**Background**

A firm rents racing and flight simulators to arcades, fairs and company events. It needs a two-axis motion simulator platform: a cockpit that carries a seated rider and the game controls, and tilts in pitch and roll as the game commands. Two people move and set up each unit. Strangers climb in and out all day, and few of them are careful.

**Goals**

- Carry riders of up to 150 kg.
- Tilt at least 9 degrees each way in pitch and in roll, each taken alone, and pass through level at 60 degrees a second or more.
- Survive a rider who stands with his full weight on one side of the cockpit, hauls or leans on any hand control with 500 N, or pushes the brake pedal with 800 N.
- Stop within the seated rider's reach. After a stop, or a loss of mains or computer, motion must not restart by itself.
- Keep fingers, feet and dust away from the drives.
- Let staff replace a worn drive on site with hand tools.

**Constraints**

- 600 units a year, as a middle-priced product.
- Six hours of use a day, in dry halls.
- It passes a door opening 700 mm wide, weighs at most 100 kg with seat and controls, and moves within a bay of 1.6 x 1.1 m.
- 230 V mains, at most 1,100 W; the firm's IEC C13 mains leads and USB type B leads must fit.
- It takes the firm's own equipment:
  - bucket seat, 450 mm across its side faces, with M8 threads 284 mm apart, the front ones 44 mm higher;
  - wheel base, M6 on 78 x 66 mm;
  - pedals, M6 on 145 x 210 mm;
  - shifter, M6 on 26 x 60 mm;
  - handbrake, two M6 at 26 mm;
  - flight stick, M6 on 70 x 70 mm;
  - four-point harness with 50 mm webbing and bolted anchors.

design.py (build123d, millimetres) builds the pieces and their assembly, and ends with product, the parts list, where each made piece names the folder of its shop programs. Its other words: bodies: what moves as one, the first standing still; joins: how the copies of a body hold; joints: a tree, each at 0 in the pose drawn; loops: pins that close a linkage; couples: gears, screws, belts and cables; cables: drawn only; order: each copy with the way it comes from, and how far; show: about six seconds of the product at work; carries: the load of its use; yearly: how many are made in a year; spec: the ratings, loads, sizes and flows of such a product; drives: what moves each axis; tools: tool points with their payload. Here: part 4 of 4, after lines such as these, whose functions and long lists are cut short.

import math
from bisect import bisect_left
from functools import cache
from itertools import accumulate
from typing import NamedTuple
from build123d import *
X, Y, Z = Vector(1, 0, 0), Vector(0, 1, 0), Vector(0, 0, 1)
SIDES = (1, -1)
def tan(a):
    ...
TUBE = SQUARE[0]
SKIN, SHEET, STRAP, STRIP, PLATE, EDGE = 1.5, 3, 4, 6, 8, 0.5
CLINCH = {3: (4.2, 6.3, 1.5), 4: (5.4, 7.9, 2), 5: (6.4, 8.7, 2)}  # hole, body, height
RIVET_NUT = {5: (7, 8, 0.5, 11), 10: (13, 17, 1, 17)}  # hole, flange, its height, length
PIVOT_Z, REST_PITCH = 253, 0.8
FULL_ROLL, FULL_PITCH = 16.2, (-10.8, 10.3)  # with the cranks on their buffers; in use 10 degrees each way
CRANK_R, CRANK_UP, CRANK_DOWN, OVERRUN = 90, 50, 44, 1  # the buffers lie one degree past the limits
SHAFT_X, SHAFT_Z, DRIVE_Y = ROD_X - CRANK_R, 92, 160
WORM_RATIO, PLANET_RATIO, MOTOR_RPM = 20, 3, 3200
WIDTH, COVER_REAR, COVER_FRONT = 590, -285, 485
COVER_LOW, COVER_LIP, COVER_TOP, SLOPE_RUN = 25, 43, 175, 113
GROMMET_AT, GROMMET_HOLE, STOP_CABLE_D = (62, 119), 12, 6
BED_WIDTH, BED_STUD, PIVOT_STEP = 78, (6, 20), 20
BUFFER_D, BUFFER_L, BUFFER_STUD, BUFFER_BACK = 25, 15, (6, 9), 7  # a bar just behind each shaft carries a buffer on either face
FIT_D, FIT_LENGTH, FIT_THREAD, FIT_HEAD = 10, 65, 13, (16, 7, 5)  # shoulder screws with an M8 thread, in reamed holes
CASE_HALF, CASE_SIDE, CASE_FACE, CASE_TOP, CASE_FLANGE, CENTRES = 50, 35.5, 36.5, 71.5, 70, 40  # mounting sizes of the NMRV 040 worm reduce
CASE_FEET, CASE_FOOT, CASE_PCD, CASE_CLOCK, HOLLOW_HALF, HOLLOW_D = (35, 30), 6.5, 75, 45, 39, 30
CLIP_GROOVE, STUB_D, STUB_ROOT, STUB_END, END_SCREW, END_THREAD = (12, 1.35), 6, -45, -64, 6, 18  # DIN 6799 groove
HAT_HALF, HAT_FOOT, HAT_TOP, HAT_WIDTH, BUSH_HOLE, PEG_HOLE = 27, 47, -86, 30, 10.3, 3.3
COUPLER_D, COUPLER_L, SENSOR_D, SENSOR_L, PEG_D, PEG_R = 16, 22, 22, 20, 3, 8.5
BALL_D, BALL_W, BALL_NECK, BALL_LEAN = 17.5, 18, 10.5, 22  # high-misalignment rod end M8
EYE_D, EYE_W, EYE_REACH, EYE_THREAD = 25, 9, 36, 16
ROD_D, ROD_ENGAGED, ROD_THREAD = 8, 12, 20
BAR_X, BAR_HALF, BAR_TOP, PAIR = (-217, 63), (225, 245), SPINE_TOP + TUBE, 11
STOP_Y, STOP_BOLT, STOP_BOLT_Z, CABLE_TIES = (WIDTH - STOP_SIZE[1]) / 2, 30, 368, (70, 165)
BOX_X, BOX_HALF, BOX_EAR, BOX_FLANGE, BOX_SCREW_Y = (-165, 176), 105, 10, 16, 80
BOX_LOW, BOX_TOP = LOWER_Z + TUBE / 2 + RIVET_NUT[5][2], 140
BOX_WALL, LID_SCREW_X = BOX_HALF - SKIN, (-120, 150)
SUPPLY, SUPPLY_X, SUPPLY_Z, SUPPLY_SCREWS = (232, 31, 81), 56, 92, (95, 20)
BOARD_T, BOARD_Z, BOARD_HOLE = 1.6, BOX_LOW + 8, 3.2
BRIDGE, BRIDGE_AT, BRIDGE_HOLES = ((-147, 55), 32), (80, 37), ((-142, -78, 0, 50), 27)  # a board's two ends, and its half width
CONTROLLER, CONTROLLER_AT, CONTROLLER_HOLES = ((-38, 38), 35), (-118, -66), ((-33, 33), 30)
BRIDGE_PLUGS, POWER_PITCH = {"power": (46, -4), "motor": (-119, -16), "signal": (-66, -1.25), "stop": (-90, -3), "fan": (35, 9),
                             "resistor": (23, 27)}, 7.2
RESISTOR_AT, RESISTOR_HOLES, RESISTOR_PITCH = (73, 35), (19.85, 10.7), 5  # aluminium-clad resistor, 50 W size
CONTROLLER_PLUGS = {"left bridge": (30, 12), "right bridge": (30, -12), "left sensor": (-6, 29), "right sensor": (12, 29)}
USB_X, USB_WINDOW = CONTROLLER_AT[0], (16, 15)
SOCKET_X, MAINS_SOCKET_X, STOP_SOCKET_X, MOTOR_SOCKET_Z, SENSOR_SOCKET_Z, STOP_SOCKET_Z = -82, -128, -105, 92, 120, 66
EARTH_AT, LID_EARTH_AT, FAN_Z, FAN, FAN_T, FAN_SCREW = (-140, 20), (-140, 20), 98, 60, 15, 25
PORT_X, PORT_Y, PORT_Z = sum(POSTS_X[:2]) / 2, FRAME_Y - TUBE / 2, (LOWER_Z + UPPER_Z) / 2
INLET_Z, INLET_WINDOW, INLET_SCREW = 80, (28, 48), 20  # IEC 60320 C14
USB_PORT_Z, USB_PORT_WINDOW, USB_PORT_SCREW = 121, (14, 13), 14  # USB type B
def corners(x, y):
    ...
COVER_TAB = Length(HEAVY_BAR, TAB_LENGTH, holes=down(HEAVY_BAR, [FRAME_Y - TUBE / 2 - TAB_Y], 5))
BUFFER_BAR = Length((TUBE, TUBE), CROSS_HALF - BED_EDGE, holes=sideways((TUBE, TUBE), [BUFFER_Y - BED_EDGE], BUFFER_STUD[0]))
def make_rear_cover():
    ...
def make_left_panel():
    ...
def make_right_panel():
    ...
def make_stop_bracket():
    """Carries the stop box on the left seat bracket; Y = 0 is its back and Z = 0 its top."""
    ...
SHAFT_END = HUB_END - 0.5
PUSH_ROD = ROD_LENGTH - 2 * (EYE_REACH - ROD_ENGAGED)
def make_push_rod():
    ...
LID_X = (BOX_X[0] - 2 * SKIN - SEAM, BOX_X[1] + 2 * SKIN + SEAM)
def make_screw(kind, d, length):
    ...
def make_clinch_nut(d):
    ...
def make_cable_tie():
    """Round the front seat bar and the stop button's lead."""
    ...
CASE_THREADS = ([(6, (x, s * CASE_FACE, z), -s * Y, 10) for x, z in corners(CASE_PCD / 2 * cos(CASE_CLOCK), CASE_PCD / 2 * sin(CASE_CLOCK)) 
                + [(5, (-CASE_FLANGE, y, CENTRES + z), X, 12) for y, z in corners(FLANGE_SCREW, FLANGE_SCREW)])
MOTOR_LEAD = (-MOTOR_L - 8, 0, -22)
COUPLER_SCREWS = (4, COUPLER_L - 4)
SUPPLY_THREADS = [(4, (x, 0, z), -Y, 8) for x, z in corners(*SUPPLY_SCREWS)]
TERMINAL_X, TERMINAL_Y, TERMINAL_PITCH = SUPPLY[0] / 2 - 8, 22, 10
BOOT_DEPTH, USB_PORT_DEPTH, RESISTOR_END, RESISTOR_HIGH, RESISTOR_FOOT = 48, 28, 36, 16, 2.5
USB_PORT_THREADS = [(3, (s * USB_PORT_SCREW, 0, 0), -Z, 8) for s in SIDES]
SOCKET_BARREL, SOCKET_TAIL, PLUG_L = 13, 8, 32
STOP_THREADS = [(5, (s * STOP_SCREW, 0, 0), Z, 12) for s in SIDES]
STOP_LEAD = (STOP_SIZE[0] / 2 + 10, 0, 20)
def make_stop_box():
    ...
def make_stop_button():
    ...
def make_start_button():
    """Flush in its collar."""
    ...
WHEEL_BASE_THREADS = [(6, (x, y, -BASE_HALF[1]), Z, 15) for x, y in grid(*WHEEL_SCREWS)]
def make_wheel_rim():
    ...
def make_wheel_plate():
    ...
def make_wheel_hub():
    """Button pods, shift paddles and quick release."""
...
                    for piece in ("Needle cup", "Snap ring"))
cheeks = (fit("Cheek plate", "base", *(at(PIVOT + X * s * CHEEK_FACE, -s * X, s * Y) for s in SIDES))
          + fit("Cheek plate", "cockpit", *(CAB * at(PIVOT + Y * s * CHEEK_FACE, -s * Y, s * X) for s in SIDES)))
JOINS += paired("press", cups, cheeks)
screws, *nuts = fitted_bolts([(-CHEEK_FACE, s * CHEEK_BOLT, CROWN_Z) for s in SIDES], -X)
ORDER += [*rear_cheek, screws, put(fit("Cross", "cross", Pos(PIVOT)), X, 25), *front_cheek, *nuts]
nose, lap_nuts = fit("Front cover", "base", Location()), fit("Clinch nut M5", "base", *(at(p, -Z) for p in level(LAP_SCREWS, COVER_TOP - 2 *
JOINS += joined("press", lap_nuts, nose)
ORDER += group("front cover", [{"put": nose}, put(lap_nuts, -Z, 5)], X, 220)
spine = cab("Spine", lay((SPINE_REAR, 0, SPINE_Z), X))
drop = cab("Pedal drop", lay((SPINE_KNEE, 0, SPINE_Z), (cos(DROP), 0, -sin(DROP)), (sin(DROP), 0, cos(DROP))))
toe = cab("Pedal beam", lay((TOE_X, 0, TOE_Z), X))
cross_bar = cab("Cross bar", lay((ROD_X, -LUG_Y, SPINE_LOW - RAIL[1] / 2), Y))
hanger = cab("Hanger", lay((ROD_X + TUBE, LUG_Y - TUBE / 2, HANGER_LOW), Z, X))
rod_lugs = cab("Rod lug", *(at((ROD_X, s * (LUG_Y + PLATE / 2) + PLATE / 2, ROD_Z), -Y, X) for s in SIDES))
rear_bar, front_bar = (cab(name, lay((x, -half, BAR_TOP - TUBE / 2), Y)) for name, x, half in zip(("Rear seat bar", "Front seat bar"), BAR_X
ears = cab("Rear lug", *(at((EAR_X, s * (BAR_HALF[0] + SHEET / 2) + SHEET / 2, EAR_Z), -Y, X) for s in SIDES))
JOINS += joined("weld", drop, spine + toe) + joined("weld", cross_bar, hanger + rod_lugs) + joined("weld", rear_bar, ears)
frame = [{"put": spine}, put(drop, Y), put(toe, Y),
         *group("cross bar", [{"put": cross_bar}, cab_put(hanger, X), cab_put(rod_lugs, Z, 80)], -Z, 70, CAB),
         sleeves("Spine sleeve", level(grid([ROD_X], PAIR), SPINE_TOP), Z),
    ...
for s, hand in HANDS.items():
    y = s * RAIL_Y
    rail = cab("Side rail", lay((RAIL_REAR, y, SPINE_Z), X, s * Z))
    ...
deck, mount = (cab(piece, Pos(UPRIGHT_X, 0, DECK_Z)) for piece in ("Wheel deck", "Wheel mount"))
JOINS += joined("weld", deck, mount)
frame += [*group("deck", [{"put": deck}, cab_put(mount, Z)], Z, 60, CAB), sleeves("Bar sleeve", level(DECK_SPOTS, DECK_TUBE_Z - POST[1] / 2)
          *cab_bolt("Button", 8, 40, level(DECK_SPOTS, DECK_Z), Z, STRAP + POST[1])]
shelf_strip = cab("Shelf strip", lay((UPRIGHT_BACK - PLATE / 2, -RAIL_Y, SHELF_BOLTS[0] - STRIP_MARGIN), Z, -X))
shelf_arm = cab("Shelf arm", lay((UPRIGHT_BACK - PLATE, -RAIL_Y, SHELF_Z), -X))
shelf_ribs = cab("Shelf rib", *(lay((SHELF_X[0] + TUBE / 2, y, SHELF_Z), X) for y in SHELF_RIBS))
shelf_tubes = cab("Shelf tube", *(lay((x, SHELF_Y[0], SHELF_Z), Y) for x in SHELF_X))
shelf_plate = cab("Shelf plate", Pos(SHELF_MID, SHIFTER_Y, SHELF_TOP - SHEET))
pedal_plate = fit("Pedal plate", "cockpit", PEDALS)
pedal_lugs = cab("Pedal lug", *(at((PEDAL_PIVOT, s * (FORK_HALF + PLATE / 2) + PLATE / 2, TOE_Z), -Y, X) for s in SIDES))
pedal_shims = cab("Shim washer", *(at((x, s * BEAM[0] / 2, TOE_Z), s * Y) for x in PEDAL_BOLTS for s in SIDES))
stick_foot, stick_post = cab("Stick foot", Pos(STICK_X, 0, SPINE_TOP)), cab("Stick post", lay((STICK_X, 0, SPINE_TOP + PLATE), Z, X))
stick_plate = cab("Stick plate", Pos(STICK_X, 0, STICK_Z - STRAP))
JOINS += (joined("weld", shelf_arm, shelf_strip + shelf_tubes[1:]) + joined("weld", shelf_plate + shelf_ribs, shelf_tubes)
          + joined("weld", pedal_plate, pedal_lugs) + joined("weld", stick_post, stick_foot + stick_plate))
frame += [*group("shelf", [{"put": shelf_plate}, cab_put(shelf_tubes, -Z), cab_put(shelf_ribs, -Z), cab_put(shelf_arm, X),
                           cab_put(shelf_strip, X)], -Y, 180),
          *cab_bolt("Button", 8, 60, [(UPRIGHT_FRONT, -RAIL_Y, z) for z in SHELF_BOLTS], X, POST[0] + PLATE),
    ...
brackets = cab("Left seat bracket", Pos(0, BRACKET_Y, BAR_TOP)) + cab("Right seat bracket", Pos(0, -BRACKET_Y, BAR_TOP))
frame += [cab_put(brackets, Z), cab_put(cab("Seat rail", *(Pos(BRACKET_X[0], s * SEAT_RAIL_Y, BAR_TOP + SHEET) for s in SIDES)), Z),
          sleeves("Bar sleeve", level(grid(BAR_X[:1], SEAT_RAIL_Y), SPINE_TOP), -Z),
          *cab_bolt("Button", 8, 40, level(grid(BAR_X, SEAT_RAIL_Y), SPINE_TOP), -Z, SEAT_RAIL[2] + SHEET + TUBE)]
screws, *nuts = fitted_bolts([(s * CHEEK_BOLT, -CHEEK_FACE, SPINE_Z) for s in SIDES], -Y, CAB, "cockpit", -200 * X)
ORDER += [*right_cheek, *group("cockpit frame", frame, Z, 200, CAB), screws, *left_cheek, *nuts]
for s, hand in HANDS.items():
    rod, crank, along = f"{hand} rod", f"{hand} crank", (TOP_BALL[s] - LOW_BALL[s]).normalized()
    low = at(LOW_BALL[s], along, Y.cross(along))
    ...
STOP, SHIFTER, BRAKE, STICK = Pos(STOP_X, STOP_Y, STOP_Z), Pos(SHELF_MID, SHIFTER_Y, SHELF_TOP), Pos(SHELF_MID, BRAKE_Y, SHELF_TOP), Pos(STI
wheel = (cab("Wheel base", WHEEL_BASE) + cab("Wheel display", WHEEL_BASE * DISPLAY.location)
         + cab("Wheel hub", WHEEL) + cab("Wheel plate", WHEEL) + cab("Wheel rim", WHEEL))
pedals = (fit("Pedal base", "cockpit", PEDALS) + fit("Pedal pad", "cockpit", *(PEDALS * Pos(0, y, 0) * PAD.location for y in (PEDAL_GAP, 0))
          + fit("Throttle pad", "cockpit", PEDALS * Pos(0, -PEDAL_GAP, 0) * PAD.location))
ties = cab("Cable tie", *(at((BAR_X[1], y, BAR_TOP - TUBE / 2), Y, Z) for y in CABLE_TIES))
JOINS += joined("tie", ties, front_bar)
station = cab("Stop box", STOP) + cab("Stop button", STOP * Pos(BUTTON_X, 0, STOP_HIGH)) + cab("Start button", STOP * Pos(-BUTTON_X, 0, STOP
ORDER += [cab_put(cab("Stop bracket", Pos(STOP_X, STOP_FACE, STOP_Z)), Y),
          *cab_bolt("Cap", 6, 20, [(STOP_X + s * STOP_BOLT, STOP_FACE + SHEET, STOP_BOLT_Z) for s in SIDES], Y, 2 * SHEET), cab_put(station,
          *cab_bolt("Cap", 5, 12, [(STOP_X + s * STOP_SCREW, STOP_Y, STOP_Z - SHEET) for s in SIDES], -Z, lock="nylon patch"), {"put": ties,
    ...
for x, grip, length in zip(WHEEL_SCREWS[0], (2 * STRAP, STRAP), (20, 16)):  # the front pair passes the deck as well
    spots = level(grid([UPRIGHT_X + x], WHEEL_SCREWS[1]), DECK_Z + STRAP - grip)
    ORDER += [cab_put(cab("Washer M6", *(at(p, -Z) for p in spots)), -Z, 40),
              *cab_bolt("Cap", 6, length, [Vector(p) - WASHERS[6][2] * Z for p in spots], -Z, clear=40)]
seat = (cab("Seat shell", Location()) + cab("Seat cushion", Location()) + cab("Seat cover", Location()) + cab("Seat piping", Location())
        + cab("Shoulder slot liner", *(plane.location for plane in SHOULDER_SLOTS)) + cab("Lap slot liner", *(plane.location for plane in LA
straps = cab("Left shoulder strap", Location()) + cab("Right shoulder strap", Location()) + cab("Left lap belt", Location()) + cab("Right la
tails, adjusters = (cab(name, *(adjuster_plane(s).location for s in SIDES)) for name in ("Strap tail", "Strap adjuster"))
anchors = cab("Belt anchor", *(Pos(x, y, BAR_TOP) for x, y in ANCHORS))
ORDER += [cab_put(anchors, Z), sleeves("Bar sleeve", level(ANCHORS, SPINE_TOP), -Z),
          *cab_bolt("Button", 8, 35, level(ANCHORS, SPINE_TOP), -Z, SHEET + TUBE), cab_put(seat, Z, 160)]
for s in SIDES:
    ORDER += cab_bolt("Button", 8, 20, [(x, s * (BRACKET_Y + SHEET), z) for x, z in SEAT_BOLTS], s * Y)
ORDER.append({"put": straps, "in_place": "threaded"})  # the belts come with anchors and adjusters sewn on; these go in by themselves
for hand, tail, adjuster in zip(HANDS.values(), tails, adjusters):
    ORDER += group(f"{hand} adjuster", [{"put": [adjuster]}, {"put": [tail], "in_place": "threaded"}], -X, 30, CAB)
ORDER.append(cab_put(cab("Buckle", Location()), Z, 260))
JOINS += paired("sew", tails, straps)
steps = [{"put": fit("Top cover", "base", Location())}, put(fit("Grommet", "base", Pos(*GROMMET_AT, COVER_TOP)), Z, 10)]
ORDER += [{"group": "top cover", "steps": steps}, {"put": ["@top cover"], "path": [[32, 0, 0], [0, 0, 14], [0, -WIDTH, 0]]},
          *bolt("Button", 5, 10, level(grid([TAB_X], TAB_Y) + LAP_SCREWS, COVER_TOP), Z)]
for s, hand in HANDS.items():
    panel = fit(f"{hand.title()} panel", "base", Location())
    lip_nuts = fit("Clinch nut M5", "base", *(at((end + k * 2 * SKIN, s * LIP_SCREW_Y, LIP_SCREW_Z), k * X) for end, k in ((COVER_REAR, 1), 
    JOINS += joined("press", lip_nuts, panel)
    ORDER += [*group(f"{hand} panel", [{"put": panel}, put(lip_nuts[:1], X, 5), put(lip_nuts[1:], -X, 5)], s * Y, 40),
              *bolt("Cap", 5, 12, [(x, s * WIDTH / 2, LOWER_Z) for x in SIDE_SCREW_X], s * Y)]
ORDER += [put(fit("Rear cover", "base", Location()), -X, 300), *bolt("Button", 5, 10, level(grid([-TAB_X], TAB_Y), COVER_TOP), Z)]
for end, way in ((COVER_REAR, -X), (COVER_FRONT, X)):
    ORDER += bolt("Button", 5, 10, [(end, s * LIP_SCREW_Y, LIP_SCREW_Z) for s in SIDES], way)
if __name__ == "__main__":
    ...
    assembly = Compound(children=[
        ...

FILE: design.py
        *[place * make_push_rod() for place in places("Push rod")],  # Push rod
        *[place * make_screw("Cap", 8, 45) for place in places("Cap screw M8x45")],  # Cap screw M8x45
        *[place * make_screw("Cap", 8, 30) for place in places("Cap screw M8x30, thread lock")],  # Cap screw M8x30, thread lock
        *[place * make_wheel_base() for place in places("Wheel base")],  # Wheel base
        *[place * make_wheel_display() for place in places("Wheel display")],  # Wheel display
        *[place * make_wheel_hub() for place in places("Wheel hub")],  # Wheel hub
        *[place * make_wheel_plate() for place in places("Wheel plate")],  # Wheel plate
        *[place * make_wheel_rim() for place in places("Wheel rim")],  # Wheel rim
        *[place * make_screw("Cap", 6, 20) for place in places("Cap screw M6x20, thread lock")],  # Cap screw M6x20, thread lock
        *[place * make_pedal_base() for place in places("Pedal base")],  # Pedal base
        *[place * make_pedal_pad() for place in places("Pedal pad")],  # Pedal pad
        *[place * make_throttle_pad() for place in places("Throttle pad")],  # Throttle pad
        *[place * make_cable_tie() for place in places("Cable tie")],  # Cable tie
        *[place * make_stop_box() for place in places("Stop box")],  # Stop box
        *[place * make_stop_button() for place in places("Stop button")],  # Stop button
        *[place * make_start_button() for place in places("Start button")],  # Start button
        *[place * make_stop_bracket() for place in places("Stop bracket")],  # Stop bracket
        *[place * make_screw("Cap", 6, 20) for place in places("Cap screw M6x20")],  # Cap screw M6x20
        *[place * make_screw("Cap", 5, 12) for place in places("Cap screw M5x12, nylon patch")],  # Cap screw M5x12, nylon patch
        *[place * make_stick_base() for place in places("Stick base")],  # Stick base
        *[place * make_stick_grip() for place in places("Stick grip")],  # Stick grip
        *[place * make_fire_button() for place in places("Fire button")],  # Fire button
        *[place * make_shifter_case() for place in places("Shifter case")],  # Shifter case
        *[place * make_shifter_lever() for place in places("Shifter lever")],  # Shifter lever
        *[place * make_handbrake_frame() for place in places("Handbrake frame")],  # Handbrake frame
        *[place * make_handbrake_lever() for place in places("Handbrake lever")],  # Handbrake lever
        *[place * make_handbrake_grip() for place in places("Handbrake grip")],  # Handbrake grip
        *[place * make_seat_shell() for place in places("Seat shell")],  # Seat shell
        *[place * make_seat_cushion() for place in places("Seat cushion")],  # Seat cushion
        *[place * make_seat_cover() for place in places("Seat cover")],  # Seat cover
        *[place * make_seat_piping() for place in places("Seat piping")],  # Seat piping
        *[place * make_slot_liner(SHOULDER_SLOT) for place in places("Shoulder slot liner")],  # Shoulder slot liner
        *[place * make_slot_liner(LAP_SLOT) for place in places("Lap slot liner")],  # Lap slot liner
        *[place * make_left_shoulder_strap() for place in places("Left shoulder strap")],  # Left shoulder strap
        *[place * make_right_shoulder_strap() for place in places("Right shoulder strap")],  # Right shoulder strap
        *[place * make_left_lap_belt() for place in places("Left lap belt")],  # Left lap belt
        *[place * make_right_lap_belt() for place in places("Right lap belt")],  # Right lap belt
        *[place * make_strap_tail() for place in places("Strap tail")],  # Strap tail
        *[place * make_strap_adjuster() for place in places("Strap adjuster")],  # Strap adjuster
        *[place * make_belt_anchor() for place in places("Belt anchor")],  # Belt anchor
        *[place * make_screw("Button", 8, 35) for place in places("Button screw M8x35")],  # Button screw M8x35
        *[place * make_screw("Button", 8, 20) for place in places("Button screw M8x20, thread lock")],  # Button screw M8x20, thread lock
        *[place * make_buckle() for place in places("Buckle")],  # Buckle
        *[place * make_left_panel() for place in places("Left panel")],  # Left panel
        *[place * make_clinch_nut(5) for place in places("Clinch nut M5")],  # Clinch nut M5
        *[place * make_screw("Cap", 5, 12) for place in places("Cap screw M5x12, thread lock")],  # Cap screw M5x12, thread lock
        *[place * make_right_panel() for place in places("Right panel")],  # Right panel
        *[place * make_rear_cover() for place in places("Rear cover")],  # Rear cover
    ])


# ---------------------------------------------------------------- the product
FRAME_PAINT, COVER_PAINT, BLACK, WEBBING = "#30333a paint", "#171718 paint", "#1b1b1d plastic", "#e8772e plastic"
S235, S355, DC01, C45 = "mild steel S235", "structural steel S355", "steel DC01", "steel C45"


def thread(d, start, way, length, male=False, pitch=None):
    return {"male": male, "d": d, "pitch": pitch or {3: 0.5, 4: 0.7, 5: 0.8, 6: 1, 8: 1.25, 10: 1.5}[d], "from": list(start),
            "to": list(Vector(start) + Vector(way) * length)}


def made(material, finish, *names, **more):
    PIECES.update({name: {"folder": name.lower().replace(" ", "_"), "material": material, "finish": finish, **more} for name in names})


def bought(unit, name, finish, material=None, grams=None, holes=(), **more):
    PIECES[name] = {"bought": unit, "finish": finish, **({"material": material, "grams": grams} if material else {}),
                    **({"threads": [thread(*hole) for hole in holes]} if holes else {}), **more}


made(S235, FRAME_PAINT, "Lower rail", "Base post", "Base strut", "Box tube", "Cross tube", "Connector plate", "Pedestal crown", "Pedestal leg",
     "Pedestal shoe", "Cheek plate", "Pedal drop", "Pedal beam", "Rear lug", "Cross bar", "Hanger", "Side rail", "Brace", "Rail strip",
     "Upright", "Upright slant", "Upright top", "Wheel deck", "Wheel mount", "Pedal plate", "Pedal lug", "Stick foot", "Stick post", "Stick plate")
made(S355, FRAME_PAINT, "Upper rail", "Spine", "Rear seat bar", "Front seat bar")  # they carry the rider beside bolt holes
made(S355, "zinc steel", "Spine sleeve", "Bar sleeve")
made(S235, FRAME_PAINT, "Buffer bar", threads=[thread(*hole) for hole in BUFFER_BAR.holes])
made(S235, FRAME_PAINT, "Motor bed", threads=[thread(BED_STUD[0], (x, y, 0), Z, PLATE) for x, y in corners(*CASE_FEET)])
made(S235, FRAME_PAINT, "Cover tab", threads=[thread(*hole) for hole in COVER_TAB.holes])
made(S235, FRAME_PAINT, "Rod lug", threads=[thread(ROD_D, (0, 0, 0), Z, PLATE)])
made(S235, COVER_PAINT, "Shelf strip", "Shelf arm", "Shelf tube", "Shelf rib", "Shelf plate", "Left seat bracket", "Right seat bracket", "Seat rail",
     "Stop bracket")
made(DC01, COVER_PAINT, "Rear cover", "Front cover", "Top cover", "Left panel", "Right panel", "Box tray", "Box lid", "Sensor bracket")
made(S235, "zinc steel", "Crank arm")
made(S355, "zinc steel", "Crank hub")
made(C45, "blackened steel", "Output shaft", threads=[thread(END_SCREW, (0, 0, SHAFT_END), -Z, END_THREAD)])
made(C45, "blackened steel", "Push rod", threads=[thread(ROD_D, (0, 0, z), way, ROD_THREAD, True) for z, way in ((0, Z), (PUSH_ROD, -Z))])
made("FR4", "green plastic", "Bridge board", "Controller board")

REDUCER = f"worm gearbox, NMRV 040 mounting, single start {WORM_RATIO}:1, hollow shaft 18 mm, square input flange"
bought(REDUCER, "Reducer case", "aluminium", "aluminium A380", 1000, CASE_THREADS)
bought(REDUCER, "Worm wheel", "bronze", "phosphor bronze", 480)
bought(REDUCER, "Worm", "steel", "case-hardening steel 16MnCr5", 260)
bought(REDUCER, "Wheel bearing", "steel", "bearing steel 100Cr6", 115)
bought(REDUCER, "Worm bearing", "steel", "bearing steel 100Cr6", 45)
bought(REDUCER, "Shaft seal", "black rubber", "rubber NBR", 10)
STAGE = f"planetary gearbox {PLANET_RATIO}:1, flange 76 mm"
bought(STAGE, "Smoothing gearbox case", "aluminium", "aluminium A380", 380)
bought(STAGE, "Planet carrier", "steel", C45, 190)
bought(STAGE, "Sun gear", "steel", C45, 55)
MOTOR = f"brushed DC motor 76ZYT, 24 V 250 W, {MOTOR_RPM} rpm, 0.75 N m, with suppression capacitors"
bought(MOTOR, "Motor can", COVER_PAINT, S235, 1050)
bought(MOTOR, "Armature", "copper", "electrical steel M400-50A", 1350)
bought(MOTOR, "Motor flange", "aluminium", "aluminium A380", 115)
bought(MOTOR, "Motor shield", "aluminium", "aluminium A380", 135)
bought(MOTOR, "Motor bearing", "steel", "bearing steel 100Cr6", 21)
SENSOR = "absolute Hall angle encoder 5 V, output 0.5 to 4.5 V, 6 mm shaft with a flat"
bought(SENSOR, "Angle sensor", "aluminium", "aluminium 6061-T6", 24, [(10, (0, 0, 0), Z, 8, True, 0.75)])
bought(SENSOR, "Sensor shaft", "steel", "stainless steel 304", 8)
bought("beam coupling 6 x 6, D16", "Sensor coupler", "aluminium", "aluminium 6061-T6", 10, [(4, (COUPLER_D / 2, 0, z), -X, 5) for z in COUPLER_SCREWS])
JOINT = "universal joint cross 24 x 74.5 with needle bearing cups and graded inside snap rings"
bought(JOINT, "Cross", "blackened steel", "case-hardening steel 16MnCr5", 200)
bought(JOINT, "Needle cup", "blackened steel", "bearing steel 100Cr6", 32)
bought(JOINT, "Snap ring", "blackened steel", "spring steel", 2)
bought(f"shoulder screw {FIT_D} h8 x {FIT_LENGTH}, M8, 12.9", "Shoulder screw", "blackened steel", "alloy steel 42CrMo4", 54,
       [(8, (0, 0, -FIT_LENGTH), -Z, FIT_THREAD, True)])
bought("polyurethane buffer 25 x 15, 80 Shore A, with M6 stud", "Buffer", "black rubber", "TPU", 16, [(BUFFER_STUD[0], (0, 0, 0), -Z, BUFFER_STUD[1], True)])
bought("hardened washer 8.4 x 16 x 2", "Ball washer", "blackened steel", C45, 2)
bought("shim washer DIN 988 6 x 12 x 1", "Shim washer", "steel", "spring steel", 0.7)
ROD_END = f"high-misalignment rod end M8, {BALL_LEAN} degrees, PTFE lined"
bought(ROD_END, "Rod end", "blackened steel", C45, 36, [(ROD_D, (0, 0, EYE_REACH), -Z, EYE_THREAD)])
bought(ROD_END, "Rod end ball", "chrome", "bearing steel 100Cr6", 15)
bought("levelling foot M10, base 34 mm with rubber pad", "Levelling foot", BLACK, S235, 45, [(10, (0, 0, 15), Z, 29, True)])
for d, (shank, flange, high, length) in RIVET_NUT.items():
    bought(f"rivet nut M{d}, small head", f"Rivet nut M{d}", "zinc steel", "cold-heading steel C10C", 2 if d == 5 else 8,
           [(d, (0, 0, high), -Z, high + length)])
for d in CLINCH:
    bought(f"CLINCH M{d}", f"Clinch nut M{d}", "zinc steel")
bought("parallel key DIN 6885 A 6x6x40", "Key 6x6x40", "steel", C45, 11)
for unit, name in (("STANDOFF M3x8", "Standoff"), ("STUD M4x12", "Earth stud"), ("ISO4032 M4", "Nut M4"), ("ISO4035 M8", "Jam nut"), ("ISO4035 M6", "Thin nut M6, thread lock"),
                   ("ISO4035 M10x0.75", "Sensor nut")):
    bought(unit, name, "zinc steel")
bought("ISO4032 M10", "Nut M10", "blackened steel")
bought("ISO4026 M4x5", "Set screw M4x5, thread lock", "blackened steel")
bought("DIN6799 12", "Clip", "blackened steel")
bought("large washer 6.4 x 25 x 2", "End washer", "zinc steel", S235, 6)
bought("cable tie 3.6 x 140", "Cable tie", BLACK, "PA6", 1, flexible=True)
bought("split rubber grommet 6 x 12", "Grommet", "black rubber", "rubber EPDM", 1)
bought("enclosed switching power supply, 100 to 240 V, 24 V 21 A 500 W", "Power supply", "aluminium", "aluminium 5052-H32", 900, SUPPLY_THREADS)
INLET_UNIT = "mains inlet IEC C14 with two-pole switch, fuse and insulating boot, 250 V 10 A"
bought(INLET_UNIT, "Mains inlet", BLACK, "PA6-GF30 V0", 35)
bought(INLET_UNIT, "Inlet boot", BLACK, "PVC", 12)
bought("panel-mount USB type B extension lead, 0.8 m", "USB socket", BLACK, "PVC", 14, USB_PORT_THREADS)
bought("aluminium-clad braking resistor 2.2 ohm 50 W with thermal cut-out 130 C 15 A", "Braking resistor", "brass", "aluminium 6063-T6", 34)
bought("ring terminal M4 for the earth wire", "Earth lug", "tin", "copper", 1)
bought("fan 60 x 15, 24 V 2 W", "Fan", BLACK, "PBT-GF30", 40)
for d, kind, rating, shell in ((20, "Motor", "M20 2-pole 25 A", ("chrome", "zinc")), (12, "Signal", "GX12 4-pole 5 A", ("chrome", "zinc")),
                               (16, "Stop", "GX16 6-pole 5 A", ("chrome", "zinc")), (20, "Mains", "M20 3-pole 250 V 16 A", (BLACK, "PA6-GF30 V0"))):
    bought(f"keyed panel socket {rating}", f"{kind} socket", *shell, d, [(d, (0, 0, SKIN), Z, SOCKET_BARREL - SKIN, True, 1)])
    bought(f"panel nut M{d}x1", f"{kind} socket nut", *shell, 2, [(d, (0, 0, 0), Z, SOCKET_NUTS[d][1], False, 1)])
    bought(f"keyed cable plug {rating}", f"{kind} plug", *shell, d, [(d, (0, 0, 0), -Z, 6, False, 1)])
STOP_UNIT = "control station: emergency stop button with two NC contacts, start button with two NO contacts, 24 V 3 A"
bought(STOP_UNIT, "Stop box", "yellow plastic", "ABS V0", 200, STOP_THREADS)
bought(STOP_UNIT, "Stop button", "red plastic", "PC", 25)
bought(STOP_UNIT, "Start button", "green plastic", "PC", 15)

# The buyer's seat and controls, which the platform carries but is sold without
SEAT, HARNESS = "one-piece bucket seat, side mounted", "four-point bolt-on harness, 50 mm webbing"
bought(SEAT, "Seat shell", "#0e0f12 plastic", "PP-GF30", 5400, SEAT_THREADS)
bought(SEAT, "Seat cushion", "#222224 fabric", "foam", 800)
bought(SEAT, "Seat cover", "#1e1e20 fabric", "foam", 1600)
bought(SEAT, "Seat piping", WEBBING, "fabric", 60)
bought(SEAT, "Shoulder slot liner", "#08080a plastic", "ABS", 35)
bought(SEAT, "Lap slot liner", "#08080a plastic", "ABS", 40)
for name, grams in (("Left shoulder strap", 110), ("Right shoulder strap", 110), ("Left lap belt", 45), ("Right lap belt", 45), ("Strap tail", 8)):
    bought(HARNESS, name, WEBBING, "fabric", grams)
bought(HARNESS, "Buckle", "aluminium", "aluminium 6061-T6", 320)
bought(HARNESS, "Strap adjuster", "zinc steel", S235, 25)
bought(HARNESS, "Belt anchor", "blackened steel", S235, 28)
WHEEL_UNIT = "direct-drive steering wheel with its base"
bought(WHEEL_UNIT, "Wheel base", "#222225 paint", "aluminium 6061-T6", 6200, WHEEL_BASE_THREADS)
bought(WHEEL_UNIT, "Wheel display", "#16307a plastic", "PC", 10)
bought(WHEEL_UNIT, "Wheel hub", BLACK, "aluminium 6061-T6", 650)
bought(WHEEL_UNIT, "Wheel plate", "#80828c paint", "aluminium 6061-T6", 110)
bought(WHEEL_UNIT, "Wheel rim", BLACK, "aluminium 6061-T6", 560)
bought("three-pedal set", "Pedal base", COVER_PAINT, "aluminium 6061-T6", 3500, PEDAL_THREADS)
bought("three-pedal set", "Pedal pad", "#44474c paint", "aluminium 6061-T6", 32)
bought("three-pedal set", "Throttle pad", "#222225 paint", "aluminium 6061-T6", 60)
bought("H-pattern shifter", "Shifter case", "#7c7e86 paint", "aluminium 6061-T6", 1150, SHIFTER_THREADS)
bought("H-pattern shifter", "Shifter lever", "chrome", "aluminium 6061-T6", 150)
bought("handbrake", "Handbrake frame", COVER_PAINT, "aluminium 6061-T6", 450, BRAKE_THREADS)
bought("handbrake", "Handbrake lever", "#80828c paint", "aluminium 6061-T6", 260)
bought("handbrake", "Handbrake grip", BLACK, "aluminium 6061-T6", 110)
bought("flight stick", "Stick base", COVER_PAINT, "aluminium A380", 900, STICK_THREADS)
bought("flight stick", "Stick grip", BLACK, "ABS", 420)
bought("flight stick", "Fire button", "red plastic", "ABS", 1)

BODIES = {"base": []}
for piece, copies in COPIES.items():
    for k, (body, spot) in enumerate(copies):
        BODIES.setdefault(body, []).append(f"{piece}-{k + 1}")

# The cranks' ranges are the controller's limits, with a buffer behind each. In use it also keeps the two within 54 degrees of each other,
# which is 10 degrees of roll; the linkage is free up to the 16 degrees at which they lie on opposite buffers
JOINTS = [{"name": "roll", "type": "hinge", "on": "base", "moves": "cross", "at": list(PIVOT), "axis": list(X), "range": [-FULL_ROLL, FULL_ROLL]},
          {"name": "pitch", "type": "hinge", "on": "cross", "moves": "cockpit", "at": list(PIVOT), "axis": list(Y),
           "range": [round(pitch - REST_PITCH, 1) for pitch in FULL_PITCH]}]
LOOPS, COUPLES, DRIVES = [], [], []
for k, (s, hand) in enumerate(HANDS.items(), 1):
    crank, worm, rotor, rod = (f"{hand} {body}" for body in ("crank", "worm", "rotor", "rod"))
    motor_axis = {"type": "hinge", "on": "base", "at": [SHAFT_X + MOTOR_X, s * DRIVE_Y, SHAFT_Z + CENTRES], "axis": list(X)}
    JOINTS += [{"name": crank, "type": "hinge", "on": "base", "moves": crank, "at": list(DRIVE[s].position), "axis": list(Y),
                "range": [round(-CRANK_UP - CRANK_ANGLE, 1), round(CRANK_DOWN - CRANK_ANGLE, 1)]},
               {"name": worm, "moves": worm, **motor_axis}, {"name": rotor, "moves": rotor, **motor_axis},
               {"name": rod, "type": "ball", "on": crank, "moves": rod, "at": list(LOW_BALL[s]), "axis": list(Y),
                "range": {"tilt": [-BALL_LEAN, BALL_LEAN], "lean": [-BALL_LEAN, BALL_LEAN], "turn": [-70, 70]}}]
    LOOPS.append({"type": "ball", "between": [rod, "cockpit"], "at": list(TOP_BALL[s]), "axis": list(Y)})
    COUPLES += [{"follows": worm, "drive": crank, "ratio": WORM_RATIO, "between": [f"Worm-{k}", f"Worm wheel-{k}"], "unit": True},
                {"follows": rotor, "drive": worm, "ratio": PLANET_RATIO, "between": [f"Sun gear-{k}", f"Planet carrier-{k}"], "unit": True}]
    DRIVES.append({"joint": crank, "by": [f"Motor can-{k}", f"Armature-{k}"], "rated": 25, "peak": 40,
                   "speed": MOTOR_RPM * 6 / (WORM_RATIO * PLANET_RATIO), "brake": False})


# ---------------------------------------------------------------- wiring
def run(d, corners, body="base", frame=Location()):
    """Points and directions of a cable laid along corners, each rounded to a little over three diameters."""
    points = [(frame * Pos(p)).position for p in corners]
    ways = [(b - a).normalized() for a, b in zip(points, points[1:])]
    rows = [(points[0], ways[0])]
    for corner, before, after in zip(points[1:], ways, ways[1:]):
        reach = 3.5 * d * tan(before.get_angle(after) / 2)
        rows += [(corner - before * reach, before), (corner + after * reach, after)]
    return [[body, list(p), list(way)] for p, way in rows + [(points[-1], ways[-1])]]


def cable(d, colour, *corners):
    return {"d": d, "finish": f"{colour} rubber", "through": run(d, corners)}


def rise(centre, plug, z, dy=0):
    """From a board's plug straight up to a height."""
    return [(centre[0] + plug[0], centre[1] + plug[1] + dy, height) for height in (BOARD_Z + BOARD_T, z)]


TERMINAL, TAIL, BOOT_END = BOX_WALL - TERMINAL_Y, BOX_WALL - SOCKET_TAIL, PORT_Y - BOOT_DEPTH
MAINS_X, OUTPUT_X = SUPPLY_X - TERMINAL_X, SUPPLY_X + TERMINAL_X
LANE_Y, LANE_Z, LOOM_Z, USB_Z = BOX_HALF + 8, 65, 128, BOARD_Z + BOARD_T + 5.5
FRAME_EARTH, BOX_EARTH, LID_EARTH, SUPPLY_EARTH = ((lug * Pos(17, 0, 2.6)).position for lug in (
    PORT_STUD * Pos(0, 0, SHEET), TRAY_STUD * Pos(0, 0, SKIN), LID_STUD * Pos(0, 0, SKIN), UPPER_LUG))
# What runs to the lid lies in loops, so that the lid lifts 150 mm and a hand reaches the plugs
CABLES = [cable(7, "black", (PORT_X, BOOT_END + 20, INLET_Z), (PORT_X, 190, INLET_Z), (MAINS_SOCKET_X, 190, MOTOR_SOCKET_Z), (MAINS_SOCKET_X, PLUG_Y, MOTOR_SOCKET_Z)),
          cable(2.5, "green", (PORT_X - 3, BOOT_END + 20, INLET_Z + 3), (PORT_X - 3, BOOT_END - 12, INLET_Z + 3), (FRAME_EARTH.X, BOOT_END - 12, INLET_Z + 12),
                (FRAME_EARTH.X, FRAME_EARTH.Y, INLET_Z + 12), FRAME_EARTH),
          cable(4.5, "black", (PORT_X, PORT_Y - SHEET - USB_PORT_DEPTH, USB_PORT_Z), (PORT_X, 208, USB_PORT_Z), (-200, 208, 105), (-200, -165, USB_Z),
                (USB_X, -165, USB_Z), (USB_X, CONTROLLER_AT[1] - CONTROLLER[1], USB_Z)),
          cable(2.5, "green", (MAINS_SOCKET_X, TAIL, MOTOR_SOCKET_Z - 5), (MAINS_SOCKET_X, 72, MOTOR_SOCKET_Z - 5), (BOX_EARTH.X, 56, BOX_EARTH.Z), BOX_EARTH),
          cable(2.5, "green", SUPPLY_EARTH, (-112, EARTH_AT[1], SUPPLY_EARTH.Z), (-112, EARTH_AT[1], 76), (-150, -20, 76), (-150, -85, 90), (-150, -85, 130),
                (-100, -15, 130), (-100, EARTH_AT[1], LID_EARTH.Z), LID_EARTH)]
for s, hand in HANDS.items():
    for k, colour in ((1, "brown"), (0, "blue")):
        x, z, start = MAINS_SOCKET_X + 8 * k - 4, SUPPLY_Z + (1 + k) * TERMINAL_PITCH - 5, MOTOR_SOCKET_Z + 2 - s
        CABLES.append(cable(2.5, colour, (x, TAIL, start), (x, 30 + 25 * s, z), (MAINS_X, 30 + 25 * s, z), (MAINS_X, s * TERMINAL, z)))
    z = SUPPLY_Z - TERMINAL_PITCH - 2
    CABLES.append(cable(2.5, "green", SUPPLY_EARTH, (-95, EARTH_AT[1], SUPPLY_EARTH.Z), (MAINS_X, EARTH_AT[1] + 10 * s, z), (MAINS_X, s * TERMINAL, z)))
    bridge, outlet = (BRIDGE_AT[0], s * BRIDGE_AT[1]), (DRIVE[s] * Pos(MOTOR_X, 0, CENTRES) * Pos(MOTOR_LEAD)).position
    sensor = (DRIVE[s] * OUTWARD[s] * Pos(-SENSOR_D / 2 - 3, HAT_TOP + 5 - SENSOR_L, 0)).position
    for k, colour in ((-1, "red"), (1, "black")):
        pole, z, high = k * POWER_PITCH / 2, SUPPLY_Z + TERMINAL_PITCH * (1 + k * s) / 2, MOTOR_SOCKET_Z - 2 + 2 * k * s
        CABLES += [cable(3.5, colour, *rise(bridge, BRIDGE_PLUGS["power"], z, pole), (OUTPUT_X - 10, bridge[1] + BRIDGE_PLUGS["power"][1] + pole, z), (OUTPUT_X, s * 66, z),
                         (OUTPUT_X, s * TERMINAL, z)),
                   cable(3.5, colour, *rise(bridge, BRIDGE_PLUGS["motor"], high, pole), (SOCKET_X, bridge[1] + BRIDGE_PLUGS["motor"][1] + pole, high),
                         (SOCKET_X, s * TAIL, high))]
    for k in SIDES:
        x, y = (bridge[0] + BRIDGE_PLUGS["resistor"][0] - k * RESISTOR_PITCH / 2, bridge[1] + BRIDGE_PLUGS["resistor"][1])
        end = Vector(RESISTOR_AT[0] + k * RESISTOR_END, s * RESISTOR_AT[1], BOX_TOP - RESISTOR_HIGH / 2)
        turn_x = RESISTOR_AT[0] - k * 50 + 20 * (k < 0)
        CABLES.append(cable(2.5, "white", (x, y, BOARD_Z + BOARD_T), (x, y, 90 + 2 * k), (turn_x, y, 90 + 2 * k), (turn_x, y, 112 + 2 * k),
                            (end.X + 14 * k, end.Y, 112 + 2 * k), end + 14 * k * X, end))
    to_sensor, stop = rise(CONTROLLER_AT, CONTROLLER_PLUGS[f"{hand} sensor"], SENSOR_SOCKET_Z), rise(bridge, BRIDGE_PLUGS["stop"], LOOM_Z - 12)
    CABLES += [cable(3, "grey", *rise(bridge, BRIDGE_PLUGS["signal"], LOOM_Z), *rise(CONTROLLER_AT, CONTROLLER_PLUGS[f"{hand} bridge"], LOOM_Z)[::-1]),
               cable(3, "grey", *to_sensor, (SOCKET_X, s * 66, SENSOR_SOCKET_Z), (SOCKET_X, s * TAIL, SENSOR_SOCKET_Z)),
               cable(3, "yellow", *stop, (STOP_SOCKET_X + 2 * s, 26 + 2 * s, LOOM_Z - 12), (STOP_SOCKET_X + 2 * s, 70, STOP_SOCKET_Z),
                     (STOP_SOCKET_X + 2 * s, TAIL, STOP_SOCKET_Z)),
               cable(7.5, "black", outlet, (-15, outlet.Y, outlet.Z), (SOCKET_X, s * 172, MOTOR_SOCKET_Z), (SOCKET_X, s * PLUG_Y, MOTOR_SOCKET_Z)),
               cable(4, "black", sensor, (205, sensor.Y, sensor.Z), (205, s * LANE_Y, LANE_Z), (-45, s * LANE_Y, LANE_Z), (-45, s * LANE_Y, SENSOR_SOCKET_Z),
                     (-45, s * 165, SENSOR_SOCKET_Z), (SOCKET_X, s * 165, SENSOR_SOCKET_Z), (SOCKET_X, s * PLUG_Y, SENSOR_SOCKET_Z))]
CABLES.append(cable(2.5, "black", *rise(BRIDGE_AT, BRIDGE_PLUGS["fan"], FAN_Z), (40, 20, FAN_Z), (40, 0, FAN_Z + 12), (LID_X[1] - SKIN - FAN_T, 0, FAN_Z + 12)))
# The stop box's lead is tied along the front seat bar, and bows out beside the pivot with 30 mm to spare
stop_outlet, lead = (STOP * Pos(STOP_LEAD)).position, Vector(BAR_X[1] + (TUBE + STOP_CABLE_D) / 2, 0, BAR_TOP - TUBE / 2)
CABLES.append({"d": STOP_CABLE_D, "finish": "black rubber", "through": (
    run(STOP_CABLE_D, [stop_outlet, (lead.X, STOP_Y, stop_outlet.Z), lead + STOP_Y * Y, lead + 42 * Y, lead + 42 * Y - 25 * Z], "cockpit", CAB)
    + [["base", [120, 104, 238], [0, 0.5, -0.87]]]
    + run(STOP_CABLE_D, [(*GROMMET_AT, COVER_TOP + 5), (*GROMMET_AT, 150), (-28, GROMMET_AT[1], 150), (-28, 182, 150), (-28, 182, STOP_SOCKET_Z),
                         (STOP_SOCKET_X, 182, STOP_SOCKET_Z), (STOP_SOCKET_X, PLUG_Y, STOP_SOCKET_Z)]))})

# The rider's centre of mass, 215 mm over the cushion. With the cockpit he asks 25 N m of one crank at 10 degrees of roll
RIDER_KG, RIDER_AT = 150, (CAB * Pos(-75, 0, 600)).position
product = {
    "name": "Two-axis motion simulator platform",
    "yearly": 600,
    "pieces": PIECES,
    "bodies": BODIES,
    "joins": JOINS,
    "joints": JOINTS,
    "loops": LOOPS,
    "couples": COUPLES,
    "drives": DRIVES,
    "tools": [{"on": "Seat cushion-1", "at": list(RIDER_AT), "payload_kg": RIDER_KG}],
    "carries": [{"on": ["Seat cushion-1"], "at": list(RIDER_AT), "newtons": round(9.81 * RIDER_KG)}],
    # Rails: mains 100 to 240 V, 10 A, from the switched and fused inlet by a three-core lead to the box, and on to both supplies (brown, blue)
    #        earth (green) to a stud each on the frame, the tray and the lid, and to both supplies
    #        24 V 21 A twice, each from its supply to its bridge board's XT60 inlet and 25 A fuse (red, black, 2.5 mm2)
    #        5 V 0.5 A from the computer, by the USB socket and its lead, to the controller board and both sensors
    # Left and right motor, 13 A rated: its bridge board's four MOSFETs, limited there to 25 A, a 15 A thermal breaker and the stop relay,
    #        two 2.5 mm2 wires, M20 plug, 7.5 mm cable. Running, the worm (lead angle 4.8 degrees) passes 59 percent: 25 N m at 13 A and 40 N m at 21 A.
    #        It locks only at rest, and there is no holding brake: once the relay drops it shorts the motor through 0.39 ohm, which brings it to rest
    # Left and right braking resistor, with its thermal cut-out: switched in by its bridge board (J6, white leads) when the slowing motor lifts the rail to 27 V
    # Left and right bridge board: two PWM lines and the enable from controller J2 and J3, and its ready line back, by a grey five-core lead
    # Left and right angle sensor: controller J4 and J5 (ADC1, ADC0), grey lead, GX12 plug, 4 mm cable. An open lead reads 0 V, and the controller stops
    # Stop and start button: one NC and one NO contact in the self-holding coil circuit of each bridge board, 6 mm cable, GX16 plug, yellow leads to J3.
    #        The stop, or a loss of mains or USB, cuts and brakes both motors, and they stay so until the start button is pressed
    # Fan: 24 V from J5 of the left bridge board, behind a 0.5 A fuse
    "cables": CABLES,
    "order": ORDER,
    "show": [{"move": {"left crank": left, "right crank": right}, "seconds": seconds}
             for left, right, seconds in ((40, 40, 0.9), (-46, -46, 1.4), (24, -30, 1.4), (-30, 24, 1.6), (40, 0, 1.4), (0, 40, 1.4), (0, 0, 1))],
    "spec": {"grams": 88000, "size": [None, WIDTH, None], "volts": 230, "watts": 1100},
}
